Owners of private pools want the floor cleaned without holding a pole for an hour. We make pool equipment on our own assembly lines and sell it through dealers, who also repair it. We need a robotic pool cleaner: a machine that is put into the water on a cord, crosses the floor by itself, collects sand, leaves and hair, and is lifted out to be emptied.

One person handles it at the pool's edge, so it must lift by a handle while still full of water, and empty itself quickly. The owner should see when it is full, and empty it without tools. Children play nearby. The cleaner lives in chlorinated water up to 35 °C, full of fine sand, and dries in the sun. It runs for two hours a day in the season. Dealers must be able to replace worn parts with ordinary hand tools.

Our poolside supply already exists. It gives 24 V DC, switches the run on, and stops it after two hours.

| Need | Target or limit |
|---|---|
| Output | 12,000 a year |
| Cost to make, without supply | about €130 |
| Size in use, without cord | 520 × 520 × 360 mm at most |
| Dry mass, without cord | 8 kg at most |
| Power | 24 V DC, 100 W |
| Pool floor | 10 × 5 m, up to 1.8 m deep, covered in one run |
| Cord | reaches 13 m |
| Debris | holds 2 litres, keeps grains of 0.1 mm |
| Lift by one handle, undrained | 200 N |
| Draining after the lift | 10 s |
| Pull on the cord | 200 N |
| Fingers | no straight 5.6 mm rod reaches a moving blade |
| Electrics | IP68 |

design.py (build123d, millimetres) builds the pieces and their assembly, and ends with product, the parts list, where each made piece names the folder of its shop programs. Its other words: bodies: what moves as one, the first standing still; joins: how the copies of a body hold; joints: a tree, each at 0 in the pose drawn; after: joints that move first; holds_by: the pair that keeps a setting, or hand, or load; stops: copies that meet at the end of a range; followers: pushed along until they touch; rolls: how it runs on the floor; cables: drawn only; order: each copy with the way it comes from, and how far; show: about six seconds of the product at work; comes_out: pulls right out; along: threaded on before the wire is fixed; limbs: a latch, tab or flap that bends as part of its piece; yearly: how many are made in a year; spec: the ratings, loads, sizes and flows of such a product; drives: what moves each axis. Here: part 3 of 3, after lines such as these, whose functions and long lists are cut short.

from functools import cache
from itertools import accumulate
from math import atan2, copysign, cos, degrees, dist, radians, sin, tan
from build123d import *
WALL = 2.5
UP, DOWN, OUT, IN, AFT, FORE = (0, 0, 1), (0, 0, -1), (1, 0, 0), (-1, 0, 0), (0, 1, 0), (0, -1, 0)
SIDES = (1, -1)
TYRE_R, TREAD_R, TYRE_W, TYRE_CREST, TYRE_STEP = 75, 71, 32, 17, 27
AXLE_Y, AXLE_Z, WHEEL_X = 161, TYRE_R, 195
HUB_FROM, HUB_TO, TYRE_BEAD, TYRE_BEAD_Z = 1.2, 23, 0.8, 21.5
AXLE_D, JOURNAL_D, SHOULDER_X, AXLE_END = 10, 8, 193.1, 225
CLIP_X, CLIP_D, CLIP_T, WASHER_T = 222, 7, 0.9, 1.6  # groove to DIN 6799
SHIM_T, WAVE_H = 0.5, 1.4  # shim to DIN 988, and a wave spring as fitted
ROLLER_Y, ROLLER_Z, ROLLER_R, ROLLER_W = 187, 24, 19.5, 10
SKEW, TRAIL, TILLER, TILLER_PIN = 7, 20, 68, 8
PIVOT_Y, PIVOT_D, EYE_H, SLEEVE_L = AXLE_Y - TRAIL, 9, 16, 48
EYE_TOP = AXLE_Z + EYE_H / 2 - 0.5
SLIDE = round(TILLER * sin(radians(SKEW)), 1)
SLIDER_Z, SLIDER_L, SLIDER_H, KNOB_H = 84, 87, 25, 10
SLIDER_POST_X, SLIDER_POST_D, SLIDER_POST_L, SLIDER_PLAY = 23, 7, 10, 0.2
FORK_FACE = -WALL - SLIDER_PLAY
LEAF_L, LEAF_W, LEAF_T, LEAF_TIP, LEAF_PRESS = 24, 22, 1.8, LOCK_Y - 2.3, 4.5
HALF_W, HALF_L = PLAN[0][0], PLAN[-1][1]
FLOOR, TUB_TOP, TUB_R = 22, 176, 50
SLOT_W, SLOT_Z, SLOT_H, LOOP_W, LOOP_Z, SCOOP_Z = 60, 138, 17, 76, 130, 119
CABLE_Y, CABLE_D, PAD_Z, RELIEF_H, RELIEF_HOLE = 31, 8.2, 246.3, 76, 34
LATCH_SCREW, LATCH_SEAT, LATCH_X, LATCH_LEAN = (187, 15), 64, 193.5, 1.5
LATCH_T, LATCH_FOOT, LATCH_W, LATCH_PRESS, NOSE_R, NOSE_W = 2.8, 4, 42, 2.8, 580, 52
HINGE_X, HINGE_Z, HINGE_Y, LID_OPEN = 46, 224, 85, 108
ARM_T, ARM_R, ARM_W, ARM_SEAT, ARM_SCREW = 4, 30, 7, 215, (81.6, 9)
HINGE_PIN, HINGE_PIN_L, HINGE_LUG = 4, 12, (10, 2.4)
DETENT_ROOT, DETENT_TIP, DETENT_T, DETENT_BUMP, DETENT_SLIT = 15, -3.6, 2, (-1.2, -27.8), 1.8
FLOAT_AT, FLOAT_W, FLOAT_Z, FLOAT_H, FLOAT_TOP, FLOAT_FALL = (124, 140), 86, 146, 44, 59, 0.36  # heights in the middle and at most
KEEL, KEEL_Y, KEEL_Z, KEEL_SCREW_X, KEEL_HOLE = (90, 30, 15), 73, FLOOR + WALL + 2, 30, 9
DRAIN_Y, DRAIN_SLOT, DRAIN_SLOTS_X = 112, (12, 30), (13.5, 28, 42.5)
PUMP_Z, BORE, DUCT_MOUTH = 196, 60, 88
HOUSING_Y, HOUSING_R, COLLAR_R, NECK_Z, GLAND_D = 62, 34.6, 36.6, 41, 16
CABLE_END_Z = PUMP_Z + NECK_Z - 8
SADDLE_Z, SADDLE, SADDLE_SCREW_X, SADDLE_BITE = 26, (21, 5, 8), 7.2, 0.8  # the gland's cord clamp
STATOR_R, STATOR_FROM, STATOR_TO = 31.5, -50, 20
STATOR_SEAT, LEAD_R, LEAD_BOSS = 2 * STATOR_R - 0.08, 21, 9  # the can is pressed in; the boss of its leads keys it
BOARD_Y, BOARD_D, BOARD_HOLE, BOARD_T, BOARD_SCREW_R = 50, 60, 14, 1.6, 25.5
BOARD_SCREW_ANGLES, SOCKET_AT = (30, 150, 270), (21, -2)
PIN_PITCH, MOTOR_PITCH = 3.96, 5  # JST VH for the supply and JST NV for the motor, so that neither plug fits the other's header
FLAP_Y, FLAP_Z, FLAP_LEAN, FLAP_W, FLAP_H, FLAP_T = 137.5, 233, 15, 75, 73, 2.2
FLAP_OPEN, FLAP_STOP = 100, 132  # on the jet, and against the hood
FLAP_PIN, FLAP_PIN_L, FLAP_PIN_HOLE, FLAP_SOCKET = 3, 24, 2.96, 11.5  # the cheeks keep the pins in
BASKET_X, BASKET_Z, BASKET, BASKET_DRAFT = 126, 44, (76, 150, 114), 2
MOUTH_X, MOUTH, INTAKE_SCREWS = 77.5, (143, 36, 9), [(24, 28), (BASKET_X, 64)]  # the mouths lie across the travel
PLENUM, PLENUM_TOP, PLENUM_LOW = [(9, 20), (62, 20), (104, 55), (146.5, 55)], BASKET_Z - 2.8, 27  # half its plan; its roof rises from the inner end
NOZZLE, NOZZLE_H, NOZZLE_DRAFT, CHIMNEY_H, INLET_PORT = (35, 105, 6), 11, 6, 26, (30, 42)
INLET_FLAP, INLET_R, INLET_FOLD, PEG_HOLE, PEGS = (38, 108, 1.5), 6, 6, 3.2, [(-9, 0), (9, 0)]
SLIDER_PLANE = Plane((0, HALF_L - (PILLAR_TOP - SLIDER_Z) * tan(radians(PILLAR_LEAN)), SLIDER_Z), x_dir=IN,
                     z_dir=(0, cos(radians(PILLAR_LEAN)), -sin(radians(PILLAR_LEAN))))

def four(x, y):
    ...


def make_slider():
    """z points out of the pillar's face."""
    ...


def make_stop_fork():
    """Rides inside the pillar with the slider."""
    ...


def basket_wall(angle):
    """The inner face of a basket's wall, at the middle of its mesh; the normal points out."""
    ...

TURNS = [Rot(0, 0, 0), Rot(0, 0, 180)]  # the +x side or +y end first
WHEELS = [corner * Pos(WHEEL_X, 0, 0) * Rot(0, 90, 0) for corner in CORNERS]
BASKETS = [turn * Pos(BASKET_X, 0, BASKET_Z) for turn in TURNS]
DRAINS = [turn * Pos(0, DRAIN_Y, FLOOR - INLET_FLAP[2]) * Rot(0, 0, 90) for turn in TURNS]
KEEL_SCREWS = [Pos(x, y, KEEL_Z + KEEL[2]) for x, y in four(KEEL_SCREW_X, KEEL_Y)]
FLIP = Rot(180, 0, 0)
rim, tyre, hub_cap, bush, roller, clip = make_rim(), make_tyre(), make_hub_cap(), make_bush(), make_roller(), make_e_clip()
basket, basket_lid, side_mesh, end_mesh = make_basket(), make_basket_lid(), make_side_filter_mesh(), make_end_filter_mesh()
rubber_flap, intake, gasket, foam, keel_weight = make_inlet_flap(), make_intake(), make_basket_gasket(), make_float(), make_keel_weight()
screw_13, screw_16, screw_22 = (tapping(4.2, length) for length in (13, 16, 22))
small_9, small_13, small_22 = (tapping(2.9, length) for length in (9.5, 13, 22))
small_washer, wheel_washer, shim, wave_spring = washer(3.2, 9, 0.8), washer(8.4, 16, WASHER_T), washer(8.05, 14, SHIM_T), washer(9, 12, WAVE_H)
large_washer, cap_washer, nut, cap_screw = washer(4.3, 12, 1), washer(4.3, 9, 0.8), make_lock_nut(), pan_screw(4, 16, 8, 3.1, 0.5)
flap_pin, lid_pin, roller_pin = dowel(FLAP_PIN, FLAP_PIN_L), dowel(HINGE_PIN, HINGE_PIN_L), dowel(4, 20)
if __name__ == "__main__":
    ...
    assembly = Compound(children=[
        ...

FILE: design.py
        *[turn * Pos(0, PIVOT_Y, EYE_TOP + 1) * screw_13 for turn in TURNS],  # Pivot screw
        Location(SLIDER_PLANE) * make_slider(),  # Slider-1
        Location(SLIDER_PLANE) * make_stop_fork(),  # Stop fork-1
        *[Location(SLIDER_PLANE) * Pos(s * SLIDER_POST_X, 0, -SLIDER_POST_L - WALL) * FLIP * small_9 for s in SIDES],  # Fork screw
        *[wheel * rim for wheel in WHEELS],  # Rim
        *[wheel * tyre for wheel in WHEELS],  # Tyre
        *[wheel * hub_cap for wheel in WHEELS],  # Hub cap
        *[wheel * Pos(0, 0, HUB_FROM) * bush for wheel in WHEELS],  # Bush
        *[wheel * Pos(0, 0, SHOULDER_X - WHEEL_X) * wheel_washer for wheel in WHEELS],  # Wheel washer
        *[wheel * Pos(0, 0, CLIP_X - WASHER_T - 0.1 - WHEEL_X) * wheel_washer for wheel in WHEELS[1:]],  # Wheel washer
        *[WHEELS[0] * Pos(0, 0, x - SHIM_T - WHEEL_X) * shim for x in (CLIP_X - SHIM_T - WAVE_H, CLIP_X)],  # Drag shim
        WHEELS[0] * Pos(0, 0, CLIP_X - SHIM_T - WAVE_H - WHEEL_X) * wave_spring,  # Drag spring-1
        *[wheel * Pos(0, 0, CLIP_X - WHEEL_X) * clip for wheel in WHEELS],  # Wheel clip
        *[turn * Pos(0, ROLLER_Y, ROLLER_Z) * Rot(0, 90, 0) * roller for turn in TURNS],  # Roller
        *[turn * Pos(-10, ROLLER_Y, ROLLER_Z) * Rot(0, 90, 0) * roller_pin for turn in TURNS],  # Roller pin
        *[turn * Pos(0, 0, FLOOR) * intake for turn in TURNS],  # Intake
        *[Pos(x, y, FLOOR - WALL) * FLIP * screw_13 for at in INTAKE_SCREWS for x, y in four(*at)],  # Intake screw
        *[place * rubber_flap for place in DRAINS],  # Drain flap
        *[place * Pos(x, y, 0.2) * FLIP * small_washer for place in DRAINS for x, y in PEGS],  # Drain washer
        *[place * Pos(x, y, -0.6) * FLIP * small_9 for place in DRAINS for x, y in PEGS],  # Drain screw
        *[turn * Pos(BASKET_X, 0, PLENUM_TOP) * gasket for turn in TURNS],  # Basket gasket
        *[place * basket for place in BASKETS],  # Basket
        *[place * Pos(0, 0, BASKET[2]) * basket_lid for place in BASKETS],  # Basket lid
        *[place * Location(basket_wall(angle)) * side_mesh for place in BASKETS for angle in (0, 180)],  # Side filter mesh
        *[place * Location(basket_wall(angle)) * end_mesh for place in BASKETS for angle in (90, 270)],  # End filter mesh
        *[place * Pos(0, 0, CHIMNEY_H) * rubber_flap for place in BASKETS],  # Inlet flap
        *[Pos(x, y, FLOAT_Z) * Rot(0, 0, degrees(atan2(copysign(1, y), copysign(1, x))) - 45) * foam for x, y in four(*FLOAT_AT)],  # Float
        *[Pos(0, s * KEEL_Y, KEEL_Z) * keel_weight for s in SIDES],  # Keel weight
        *[place * large_washer for place in KEEL_SCREWS],  # Keel washer
        *[place * Pos(0, 0, 1) * screw_13 for place in KEEL_SCREWS],  # Keel screw
    ])


def copies(name, *numbers):
    return [f"{name}-{n}" for n in numbers]


def every(name, count):
    return copies(name, *range(1, count + 1))


def put(names, way=None, travel=60, **more):
    return {"put": names, **({"from": way, "travel": travel} if way else {}), **more}


def made(name, material, finish, **more):
    return {name: {"folder": name.lower().replace(" ", "_"), "material": material, "finish": finish, **more}}


def stainless(size):
    return {"bought": size, "finish": "stainless steel"}


def steel_part(name, grams):
    return {**stainless(name), "material": "stainless steel 316", "grams": grams}


def at_end(n, way):
    """A direction of the +y end or +x side (copy 1), or of the one opposite (copy 2)."""
    return way if n % 2 else (-way[0], -way[1], way[2])


BLUE, GREY, ORANGE, BLACK = "#1f2470 plastic", "#6d7c86 plastic", "#e8823c plastic", "#1c1d20 plastic"
ACETAL, PUMP_PLASTIC = "acetal (POM)", "PP-GF30"
MOTOR = "frameless permanent-magnet DC motor 63 x 70, 24 V 100 W, 2800 rpm, 0.25 N m, with a 130 C thermal cut-out at the brushes"
GLAND = "cable gland M16 x 1.5 with a screwed saddle clamp, PA6, IP68, for cords of 6 to 9, holds 250 N"
WAVE_SPRING = "crest-to-crest wave spring 12 x 9, stainless 316, free length 4.3, 20 N at 1.4"
WHEEL_NAMES = ["steered right wheel", "steered left wheel", "fixed right wheel", "fixed left wheel"]
HANDS, ENDS = {1: "right", 2: "left"}, {1: "rear", 2: "front"}
INWARD = tuple(-v for v in SLIDER_PLANE.z_dir)
LEAVES = {f"{hand} inlet {k}": (n, s) for n, hand in HANDS.items() for k, s in enumerate(SIDES, 1)}
DRAIN_LEAVES = {f"{end} drain {k}": (n, s) for n, end in ENDS.items() for k, s in enumerate(SIDES, 1)}
DETENTS = {f"{hand} detent {k}": (n, 2 * n - 2 + k, s) for n, hand in HANDS.items() for k, s in enumerate(SIDES, 1)}
PLUG_Y, PLUG_Z = BOARD_Y - BOARD_T - 16.5, PUMP_Z + SOCKET_AT[1]
LEAD_BEND, LEAD_LOOP = 7.5, 15


def cap_steps(n):
    inside, outside = at_end(n, FORE), at_end(n, AFT)
    steps = [put([f"End cap-{n}"]), put([f"Bearing outer ring-{n}", f"Bearing inner ring-{n}"], inside, 25),
             *[put([seal], outside, 25) for seal in copies("Lip seal", 2 * n - 1, 2 * n)], put([f"O-ring-{n}"], inside, 25)]
    if n == 1:
        steps += [{"group": "board", "steps": [put(["Control board-1"]), put(["Board socket-1", "Motor socket-1"], FORE, 20)]}, put(["@board"], FORE, 30),
                  put(every("Board screw", 3), FORE, 30), put(["Lead plug-1", "Motor plug-1"], FORE, 25)]
    return {"group": f"{ENDS[n]} cap", "steps": steps}


def duct_steps(n):
    return [{"group": f"{ENDS[n]} outlet", "steps": [put([f"Duct-{n}"]), put([f"Outlet flap-{n}"], at_end(n, AFT), 100),
                                                     put([f"Flap pin-{2 * n - 1}"], at_end(n, OUT), 30), put([f"Flap pin-{2 * n}"], at_end(n, IN), 30)]},
            put([f"@{ENDS[n]} outlet"], at_end(n, AFT), 70)]


def pump_steps():
    steps = [put(["Motor housing-1"]), put(["Gland O-ring-1"], UP, 10), put(["Cable gland-1"], UP, 20), put(["Floating cable-1"], UP, 45),
             put(["Gland saddle-1"], AFT, 15), put(every("Saddle screw", 2), AFT, 20), put(["Motor stator-1"], FORE, 95),
             {"group": "rotor", "steps": [put(["Pump shaft-1"]), put(["Motor armature-1"], FORE, 140)]}, put(["@rotor"], FORE, 190),
             put(["Shaft shim-1"], AFT, 65), put(["Shaft spring-1"], AFT, 65)]
    for n in ENDS:
        steps += [cap_steps(n), put([f"@{ENDS[n]} cap"], at_end(n, AFT), 90)]
    for n in ENDS:
        out, bolts = at_end(n, AFT), range(4 * n - 3, 4 * n + 1)
        steps += [put(copies("Cap washer", *bolts), out, 30), put(copies("Cap screw", *bolts), out, 40),
                  *[put(copies(name, *pair), path=[at_end(n, (0, -10, 0)), [0, 0, z]]) for name in ("Flange washer", "Cap nut") for pair, z in ((bolts[:2], 100), (bolts[2:], -30))],
                  put([f"Propeller-{n}"], out, 25), put([f"Propeller washer-{n}"], out, 10), put([f"Propeller screw-{n}"], out, 20)]
    return [{"group": "pump", "steps": steps + duct_steps(1) + duct_steps(2)}, put(["@pump"], UP, 120), put(every("Pump screw", 4), UP), put(every("Duct screw", 8), UP)]


def side_steps(n):
    """Grip and basket, whose frame is moulded over its cloth."""
    grip, basket, pair = f"{ENDS[n]} grip", f"{HANDS[n]} filter", (2 * n - 1, 2 * n)
    return [{"group": grip, "steps": [put([f"Grip-{n}"]), put([f"Grip base-{n}"], DOWN, 20), put(copies("Grip base screw", *pair), DOWN, 25)]}, put([f"@{grip}"], UP),
            {"group": basket, "steps": [put([*copies("Side filter mesh", *pair), *copies("End filter mesh", *pair)]), put([f"Basket-{n}"], DOWN, 120),
                                        put([f"Inlet flap-{n}"], UP, 100), put([f"Basket lid-{n}"], UP, 25)]}, put([f"@{basket}"], UP, 170)]


def cover_steps():
    """The lids are hung on the spine, and push the latches in as the whole cover comes down."""
    steps = [put(["Spine-1"])]
    for n, hand in HANDS.items():
        steps += [{"group": f"{hand} glazed lid", "steps": [put([f"Lid-{n}"]), put([f"Window-{n}"], DOWN, 110)]}, put([f"@{hand} glazed lid"], UP, 130)]
    steps += [put(every("Hinge arm", 4), DOWN, 110), put(every("Arm screw", 8), DOWN, 100),
              *[put(copies("Lid pin", 2 * n - 1, 2 * n), path=[at_end(n, (0, 15, 0)), [0, 0, -100]]) for n in ENDS]]
    return [{"group": "cover", "steps": steps}, put(["@cover"], UP, 200)]


def drum_steps(n):
    out = at_end(n, OUT)
    return [put([f"Drum-{n}"], out, 180), put([f"Drum cap-{n}"], out, 180), put(copies("Drum screw", 2 * n - 1, 2 * n), out, 160)]


def wheel_steps(n):
    """The first wheel is braked by a wave spring. Its drag, 0.6 N on one end of the steered axle, swings that over at each reversal."""
    out = at_end(n, OUT)
    under_clip = [f"Wheel washer-{n + 3}"] if n > 1 else ["Drag shim-1", "Drag spring-1", "Drag shim-2"]
    return [put([f"Wheel washer-{n}"], out, 40), {"group": f"wheel {n}", "steps": [put([f"Rim-{n}"]), put([f"Bush-{n}"], at_end(n, IN), 30), put([f"Tyre-{n}"], out, 40)]},
            put([f"@wheel {n}"], out, 45), *[put([name], out, 20) for name in under_clip], put([f"Wheel clip-{n}"], path=[[0, 0, 12], at_end(n, (20, 0, 0))]), put([f"Hub cap-{n}"], out, 25)]


def slack_loop(side, pin):
    """A lead runs past the shaft's tube, turns back, and bends into its plug."""
    x, y, z = side * SOCKET_AT[0] + pin * (MOTOR_PITCH if side > 0 else PIN_PITCH) / 2, PLUG_Y - LEAD_BEND, PUMP_Z + side * LEAD_LOOP
    onward, back = (0, 0, side), (0, 0, -side)
    return [([x - 9.5 * side, y + 5, PUMP_Z], onward), ([x - 2 * side * LEAD_BEND, y + 3, z], onward), ([x - side * LEAD_BEND, y + 1.2 * (1 + pin), z + side * LEAD_BEND], (side, 0, 0)),
            ([x, y, z], back), ([x, y, PLUG_Z + side * LEAD_BEND], back), ([x, PLUG_Y, PLUG_Z], AFT)]


def lead(*points):
    return {"d": 2.2, "finish": "black rubber", "through": [["frame", *point] for point in points]}


product = {
    "name": "Jet-driven robotic pool cleaner",
    "yearly": 12000,
    "pieces": {
        **made("Hull", "ASA", BLUE), **made("Spine", "ASA", BLUE), **made("Lid", "ASA", BLUE), **made("Duct", "ASA", BLUE),
        **made("Window", "ABS", "#2a3038 plastic"),  # smoked clear MABS
        **made("Strain relief", "TPU", BLACK), **made("Hinge arm", ACETAL, BLACK), **made("Latch", ACETAL, BLACK),
        **made("Grip", "ASA", ORANGE), **made("Grip base", "ASA", ORANGE), **made("Outlet flap", "ASA", "white plastic"),
        **made("Motor housing", PUMP_PLASTIC, BLACK), **made("End cap", PUMP_PLASTIC, BLACK), **made("Propeller", "PA6-GF30", "#e6dcb4 plastic"),
        **made("Pump shaft", "stainless steel 316", "stainless steel"), **made("Control board", "FR4", "green"),
        **made("Drum", "ASA", GREY), **made("Drum cap", "ASA", GREY), **made("Axle guide", ACETAL, "white plastic"), **made("Axle seat", ACETAL, "white plastic"),
        **made("Axle", "stainless steel 316", "stainless steel"), **made("Axle carrier", ACETAL, "white plastic"),
        **made("Slider", ACETAL, ORANGE), **made("Stop fork", ACETAL, ORANGE),
        **made("Rim", "PP", ORANGE), **made("Tyre", "rubber EPDM", "black rubber"), **made("Hub cap", "ASA", GREY),
        **made("Bush", ACETAL, "white plastic"), **made("Roller", ACETAL, BLACK),
        **made("Intake", "PP", BLACK), **made("Basket", "PP", "#8d949b plastic"), **made("Basket lid", "PP", "#dde5e8 plastic"),  # the lid is of clear, clarified PP
        **made("Side filter mesh", "fabric", "white fabric"), **made("End filter mesh", "fabric", "white fabric"),  # 80 micron polypropylene cloth
        **made("Inlet flap", "rubber EPDM", "black rubber"), **made("Drain flap", "rubber EPDM", "black rubber", folder="inlet_flap"),
        **made("Basket gasket", "foam", "black foam"),  # soft closed-cell EPDM sponge
        **made("Float", "foam", "dark grey foam"), **made("Keel weight", "stainless steel 316", "stainless steel"),
        "Motor stator": {"bought": MOTOR, "finish": "zinc steel", "material": "steel", "grams": 560},
        "Motor armature": {"bought": MOTOR, "finish": "copper", "material": "steel", "grams": 430},
        "Bearing outer ring": {"bought": "BEARING 608"}, "Bearing inner ring": {"bought": "BEARING 608"},
        "Lip seal": {"bought": "rotary shaft seal 8 x 22 x 7, FKM, stainless spring", "finish": "brown rubber", "material": "rubber FKM", "grams": 3},
        "O-ring": {"bought": "ORING 64x2.5", "material": "rubber EPDM"}, "Gland O-ring": {"bought": "ORING 16x1.5", "material": "rubber EPDM"},
        "Cable gland": {"bought": GLAND, "finish": "black plastic", "material": "PA6", "grams": 11, "threads": [
            {"male": True, "d": GLAND_D, "pitch": 1.5, "from": [0, 0, 0], "to": [0, 0, -8]},
            *[{"male": False, "d": 3, "pitch": 0.5, "from": [s * SADDLE_SCREW_X, -1, SADDLE_Z], "to": [s * SADDLE_SCREW_X, -1 - SADDLE[1], SADDLE_Z]} for s in SIDES]]},
        "Gland saddle": {"bought": GLAND, "finish": "black plastic", "material": "PA6", "grams": 1}, "Saddle screw": stainless("ISO7045 M3x12"),
        # Only the cord's end is drawn and weighed; its plug goes on last, after spine and strain relief have slid down it
        "Floating cable": {"bought": "floating power cord 2 x AWG 16, 15 m, with IP67 plug for the 24 V poolside supply", "finish": "black rubber", "material": "TPE", "grams": 6},
        "Board socket": {"bought": "JST B2P-VH keyed header, 10 A", "finish": "white plastic", "material": "PA6", "grams": 1},
        "Lead plug": {"bought": "JST VHR-2N keyed plug, 10 A", "finish": "white plastic", "material": "PA6", "grams": 1},
        "Motor socket": {"bought": "JST B02P-NV keyed header, 10 A", "finish": "white plastic", "material": "PA6", "grams": 1},
        "Motor plug": {"bought": "JST NVR-02 keyed plug, 10 A", "finish": "white plastic", "material": "PA6", "grams": 1},
        **{f"{name} washer": steel_part("ISO 7093 large washer 4.3 x 12 x 1, A4", 0.8) for name in ("Pivot", "Keel")},
        **{f"{name} washer": steel_part("ISO 7093 large washer 3.2 x 9 x 0.8, A4", 0.4) for name in ("Propeller", "Drain")},
        **{f"{name} shim": steel_part("DIN 988 shim 8 x 14 x 0.5, A4", 0.4) for name in ("Shaft", "Drag")},
        **{f"{name} spring": steel_part(WAVE_SPRING, 0.3) for name in ("Shaft", "Drag")},
        "Cap screw": stainless("ISO7045 M4x16"), "Cap washer": stainless("ISO7089 M4"), "Flange washer": stainless("ISO7089 M4"), "Cap nut": stainless("ISO10511 M4"),
        "Propeller screw": stainless("ISO7045 M3x8 A4 with locking patch"),
        "Wheel washer": stainless("ISO7089 M8"), "Wheel clip": stainless("DIN6799 7"),
        # The pins' knurls, 0.25 over size at the end that is pressed in, are drawn plain
        "Lid pin": steel_part(f"knurled pin {HINGE_PIN} x {HINGE_PIN_L}, A4", 1.2), "Roller pin": steel_part("knurled pin 4 x 20, A4", 2),
        "Flap pin": steel_part(f"knurled pin {FLAP_PIN} x {FLAP_PIN_L}, A4", 1.3),
        **{f"{name} screw": stainless("TAPPING 4.2x16") for name in ("Latch", "Spine", "Grip", "Duct", "Pump")},
        **{f"{name} screw": stainless("TAPPING 4.2x13") for name in ("Pivot", "Intake", "Keel")},
        **{f"{name} screw": stainless("TAPPING 2.9x9.5") for name in ("Arm", "Board", "Fork", "Drain")},
        "Drum screw": stainless("TAPPING 4.2x22"), "Grip base screw": stainless("TAPPING 2.9x13"), "Axle screw": stainless("TAPPING 2.9x22"),
    },
    "bodies": {
        "frame": ["Hull-1"],
        "pump rotor": ["Pump shaft-1", "Motor armature-1", "Shaft shim-1", "Shaft spring-1",
                       *[c for name in ("Bearing inner ring", "Propeller", "Propeller washer", "Propeller screw") for c in every(name, 2)]],
        "steered axle": ["Axle-1", "Axle carrier-1", "Axle screw-1", *copies("Wheel washer", 1, 2, 5), *every("Drag shim", 2), "Drag spring-1", *every("Wheel clip", 2)],
        "slider": ["Slider-1", "Stop fork-1", *every("Fork screw", 2)],
        **{name: [f"Rim-{n}", f"Tyre-{n}", f"Hub cap-{n}", f"Bush-{n}"] for n, name in enumerate(WHEEL_NAMES, 1)},
        **{f"{end} roller": [f"Roller-{n}"] for n, end in ENDS.items()},
        **{f"{end} flap": [f"Outlet flap-{n}"] for n, end in ENDS.items()},
        **{f"{hand} lid": [f"Lid-{n}", f"Window-{n}", *copies("Hinge arm", 2 * n - 1, 2 * n), *copies("Arm screw", *range(4 * n - 3, 4 * n + 1))] for n, hand in HANDS.items()},
        **{f"{hand} basket": [f"Basket-{n}", f"Basket lid-{n}", f"Inlet flap-{n}", *copies("Side filter mesh", 2 * n - 1, 2 * n), *copies("End filter mesh", 2 * n - 1, 2 * n)]
           for n, hand in HANDS.items()},
    },
    "joins": [
        ["Strain relief-1", "Spine-1", "snap"], ["Motor armature-1", "Pump shaft-1", "press"], ["Motor stator-1", "Motor housing-1", "press"],
        ["Floating cable-1", "Gland saddle-1", "clamp"],
        ["Floating cable-1", "Cable gland-1", "press"],  # the gland's nut squeezes its sealing ring onto the jacket
        ["Board socket-1", "Control board-1", "solder"], ["Motor socket-1", "Control board-1", "solder"],
        ["Lead plug-1", "Board socket-1", "press"], ["Motor plug-1", "Motor socket-1", "press"],  # pushed on and held by their own latches
        *[join for n in (1, 2) for join in (
            [f"Window-{n}", f"Lid-{n}", "weld"], [f"Bearing outer ring-{n}", f"End cap-{n}", "press"], [f"Basket gasket-{n}", "Hull-1", "press"],
            [f"O-ring-{n}", f"End cap-{n}", "press"],  # stretched onto the spigot, then squeezed in the housing
            [f"Roller pin-{n}", "Hull-1", "press"], [f"Basket lid-{n}", f"Basket-{n}", "snap"], [f"Inlet flap-{n}", f"Basket-{n}", "snap"])],
        *[join for n in (1, 2, 3, 4) for join in (
            [f"Tyre-{n}", f"Rim-{n}", "snap"], [f"Hub cap-{n}", f"Rim-{n}", "snap"], [f"Bush-{n}", f"Rim-{n}", "snap"],
            [f"Float-{n}", "Hull-1", "press"], [f"Lid pin-{n}", "Spine-1", "press"], [f"Flap pin-{n}", f"Duct-{(n + 1) // 2}", "press"],
            [f"Lip seal-{n}", f"End cap-{(n + 1) // 2}", "press"],
            [f"Side filter mesh-{n}", f"Basket-{(n + 1) // 2}", "overmould"], [f"End filter mesh-{n}", f"Basket-{(n + 1) // 2}", "overmould"])],
    ],

    "joints": [
        {"name": "pump", "type": "hinge", "on": "frame", "moves": "pump rotor", "at": [0, 0, PUMP_Z], "axis": FORE},  # turning forward, it blows out of the rear
        {"name": "skew", "type": "hinge", "on": "frame", "moves": "steered axle", "at": [0, PIVOT_Y, AXLE_Z], "axis": UP, "range": [-SKEW, SKEW], "holds_by": "load"},
        {"name": "steering slider", "type": "slide", "on": "frame", "moves": "slider", "at": SLIDER_PLANE.origin, "axis": OUT, "range": [-SLIDE, SLIDE],
         "after": {"slider lock": LEAF_PRESS}, "holds_by": ["slider lock", "Hull-1"]},
        *[{"name": name, "type": "hinge", "on": "steered axle" if n < 2 else "frame", "moves": name, "at": (WHEELS[n] * Pos(0, 0, TYRE_W / 2)).position, "axis": OUT}
          for n, name in enumerate(WHEEL_NAMES)],
        *[{"name": f"{end} roller", "type": "hinge", "on": "frame", "moves": f"{end} roller", "at": at_end(n, (0, ROLLER_Y, ROLLER_Z)), "axis": OUT} for n, end in ENDS.items()],
        *[{"name": f"{end} flap", "type": "hinge", "on": "frame", "moves": f"{end} flap", "at": at_end(n, (0, FLAP_Y, FLAP_Z)), "axis": at_end(n, OUT),
           "range": [0, FLAP_STOP], "holds_by": "load"} for n, end in ENDS.items()],
        *[{"name": f"{hand} lid", "type": "hinge", "on": "frame", "moves": f"{hand} lid", "at": at_end(n, (HINGE_X, 0, HINGE_Z)), "axis": at_end(n, FORE),
           "range": [0, LID_OPEN], "after": {f"{hand} latch": LATCH_PRESS}, "holds_by": [f"{hand} detent 1", "Spine-1"]}
          for n, hand in HANDS.items()],
        *[{"name": f"{hand} basket", "type": "slide", "on": "frame", "moves": f"{hand} basket", "at": BASKETS[n - 1].position, "axis": UP, "range": [0, 130],
           "after": {f"{hand} latch": LATCH_PRESS, f"{hand} lid": LID_OPEN}, "comes_out": True, "holds_by": "hand"} for n, hand in HANDS.items()],
    ],
    "limbs": [
        *[{"name": f"{hand} latch", "of": f"Latch-{n}", "box": [[LATCH_X - 1, -SLOT_W, LATCH_SEAT + 8], [HALF_W + 2, SLOT_W, SLOT_Z + SLOT_H + 2]],
           "at": at_end(n, (LATCH_X + LATCH_T / 2, 0, LATCH_SEAT + 8)), "axis": at_end(n, FORE), "range": [0, LATCH_PRESS]} for n, hand in HANDS.items()],
        *[{"name": name, "of": f"Inlet flap-{n}", "box": [[-25, min(s * INLET_FOLD, s * 60), -1], [25, max(s * INLET_FOLD, s * 60), 3]],
           "at": at_end(n, (BASKET_X, s * INLET_FOLD, BASKET_Z + CHIMNEY_H + INLET_FLAP[2] / 2)), "axis": at_end(n, (s, 0, 0)), "range": [0, 60]} for name, (n, s) in LEAVES.items()],
        *[{"name": name, "of": f"Drain flap-{n}", "box": [[-25, min(s * INLET_FOLD, s * 60), -1], [25, max(s * INLET_FOLD, s * 60), 3]],
           "at": at_end(n, (-s * INLET_FOLD, DRAIN_Y, FLOOR - INLET_FLAP[2] / 2)), "axis": at_end(n, (0, -s, 0)), "range": [0, 24]} for name, (n, s) in DRAIN_LEAVES.items()],
        *[{"name": name, "of": f"Hinge arm-{arm}", "box": [[DETENT_TIP - 0.5, -ARM_R - DETENT_T - 0.5, -ARM_T], [DETENT_ROOT - 0.5, DETENT_BUMP[1] + 0.5, ARM_T]],
           "at": at_end(n, (HINGE_X + DETENT_ROOT - 0.5, s * HINGE_Y, HINGE_Z - ARM_R - DETENT_T / 2)), "axis": at_end(n, FORE), "range": [0, 5]} for name, (n, arm, s) in DETENTS.items()],
        {"name": "slider lock", "of": "Stop fork-1", "box": [[-LEAF_W / 2 - 0.5, LEAF_TIP - 0.5, -6], [LEAF_W / 2 + 0.5, LEAF_L - 0.5, KNOB_H + 4]],
         "at": SLIDER_PLANE.from_local_coords((0, LEAF_L - 0.5, FORK_FACE - LEAF_T / 2)), "axis": SLIDER_PLANE.x_dir, "range": [0, LEAF_PRESS]},
    ],
    "followers": [{"joint": name, "between": [name, "Spine-1"], "toward": -1} for name in DETENTS],
    "stops": [
        # Shifted to one side, the slider's fork stops the tiller sooner: at 3.5 degrees, or straight ahead.
        *[{"joint": "skew", "at": s * SKEW, "between": ["Axle-1", f"Drum cap-{n}"]} for n, s in enumerate(SIDES, 1)],
        *[{"joint": "steering slider", "at": s * SLIDE, "between": ["Slider-1", "Hull-1"]} for s in SIDES],
        *[stop for n, hand in HANDS.items() for stop in (
            {"joint": f"{hand} lid", "at": 0, "between": [f"Lid-{n}", "Hull-1"]},
            *[{"joint": f"{hand} lid", "at": LID_OPEN, "between": [arm, "Spine-1"]} for arm in copies("Hinge arm", 2 * n - 1, 2 * n)],
            {"joint": f"{hand} latch", "at": LATCH_PRESS, "between": [f"{hand} latch", "Hull-1"]}, {"joint": f"{hand} basket", "at": 0, "between": [f"Basket-{n}", "Hull-1"]},
            {"joint": f"{ENDS[n]} flap", "at": 0, "between": [f"Outlet flap-{n}", f"Duct-{n}"]},
            {"joint": f"{ENDS[n]} flap", "at": FLAP_STOP, "between": [f"Outlet flap-{n}", "Spine-1"]})],
    ],
    "drives": [{"joint": "pump", "by": ["Motor stator-1", "Motor armature-1"], "rated": 0.25, "peak": 0.6, "speed": 16800}],
    "rolls": {"along": FORE, "wheels": [[name, f"Tyre-{n}"] for n, name in enumerate(WHEEL_NAMES, 1)]},
    # Rail 24 V DC, 4.2 A running, 10 A at the start: from the poolside supply (switch, timer, 30 mA trip; left out) by the floating cable, 2 x AWG 16, to J1 and a slow fuse of 5 A.
    # Rail 5 V, 10 mA: from the regulator on the board, for the microcontroller and the shunt's amplifier.
    # Pump motor: a bridge of four MOSFETs (35 A), by two leads from J2 to the brushes. The shunt in its return is the only sensor; there is no brake, encoder or stop button.
    "cables": [  # their slack lets the rear cap out by 60, where fingers reach both plugs
        *[lead(([1.3 * s, CABLE_Y, CABLE_END_Z], DOWN), *slack_loop(-1, s)) for s in SIDES],
        *[lead(([1.3 * s, STATOR_TO + WALL, PUMP_Z - LEAD_R], AFT), ([1.3 * s + LEAD_BEND, STATOR_TO + WALL + LEAD_BEND, PUMP_Z - LEAD_R - 1.2 * s], OUT),
               ([1.3 * s + 2 * LEAD_BEND, STATOR_TO + WALL + LEAD_BEND, PUMP_Z - LEAD_R + LEAD_BEND - 1.2 * s], UP), *slack_loop(1, s)) for s in SIDES],
    ],
    "order": [
        put(["Hull-1"]), put(every("Intake", 2), DOWN, 40), put(every("Intake screw", 8), DOWN, 25),
        put(every("Drain flap", 2), DOWN, 20), put(every("Drain washer", 4), DOWN, 15), put(every("Drain screw", 4), DOWN, 20),
        put(every("Keel weight", 2), UP, 190), put(every("Keel washer", 4), UP, 170), put(every("Keel screw", 4), UP, 180), put(every("Basket gasket", 2), UP, 140),
        put(every("Roller", 2), DOWN, 35), put(every("Roller pin", 2), OUT, 70),
        put(every("Latch", 2), UP, 130), put(every("Latch screw", 4), UP, 130), put(every("Float", 4), UP),
        put(["Slider-1"], SLIDER_PLANE.z_dir, 25), put(["Stop fork-1"], path=[[25 * v for v in INWARD], [0, 0, 130]]), put(every("Fork screw", 2), path=[[20 * v for v in INWARD], [0, 0, 130]]),
        put(every("Axle carrier", 2), UP, 140), put(every("Pivot washer", 2), UP, 120), put(every("Pivot screw", 2), UP, 130),
        put(every("Axle guide", 2) + every("Axle seat", 2), UP, 150), put(every("Axle", 2), OUT, 470), put(every("Axle screw", 2), UP, 130),
        *[step for n in (1, 2, 3, 4) for step in drum_steps(n)],
        *pump_steps(), *side_steps(1), *side_steps(2), put(every("Grip screw", 4), UP),
        *[step for n in (1, 2, 3, 4) for step in wheel_steps(n)],
        *cover_steps(), put(every("Spine screw", 4), DOWN, 210), put(["Strain relief-1"], UP, 90),
    ],
    "show": [
        {"move": {"slider lock": LEAF_PRESS}, "seconds": 0.2},
        {"move": {"steering slider": SLIDE}, "seconds": 0.4},
        {"move": {"slider lock": 0, "pump": 720, "rear flap": FLAP_OPEN, **dict.fromkeys(LEAVES, 45), "roll": 60}, "seconds": 0.5},
        {"move": {"pump": 2880, "roll": 400}, "seconds": 1.1, "steady": True},
        {"move": {"pump": 2160, "rear flap": 0, "front flap": FLAP_OPEN, "skew": -SKEW}, "seconds": 0.6},
        {"move": {"pump": 0, "roll": 0}, "seconds": 1.2, "steady": True},
        {"move": {"front flap": 0, **dict.fromkeys(LEAVES, 0), "left latch": LATCH_PRESS}, "seconds": 0.4},
        {"move": {"left lid": LID_OPEN}, "seconds": 0.9},
        {"move": {"left basket": 120, "left latch": 0}, "seconds": 0.8},
    ],
    "spec": {"grams": 6500,
             "size": [466, 472, 323], "volts": 24, "watts": 100, "ip": 68,
             "flows": [{"of": "water", "bar": 0.03, "in": [MOUTH_X, 0, FLOOR + 4], "out": [10, FLAP_Y - 2, PUMP_Z + 6], "open": {**dict.fromkeys(LEAVES, 60), "rear flap": FLAP_OPEN}}],
             "loads": [{"on": "Grip-2", "newtons": 200, "way": UP},  # lifted before it has drained
                       {"on": "Cable gland-1", "newtons": 200, "way": UP}]},
}
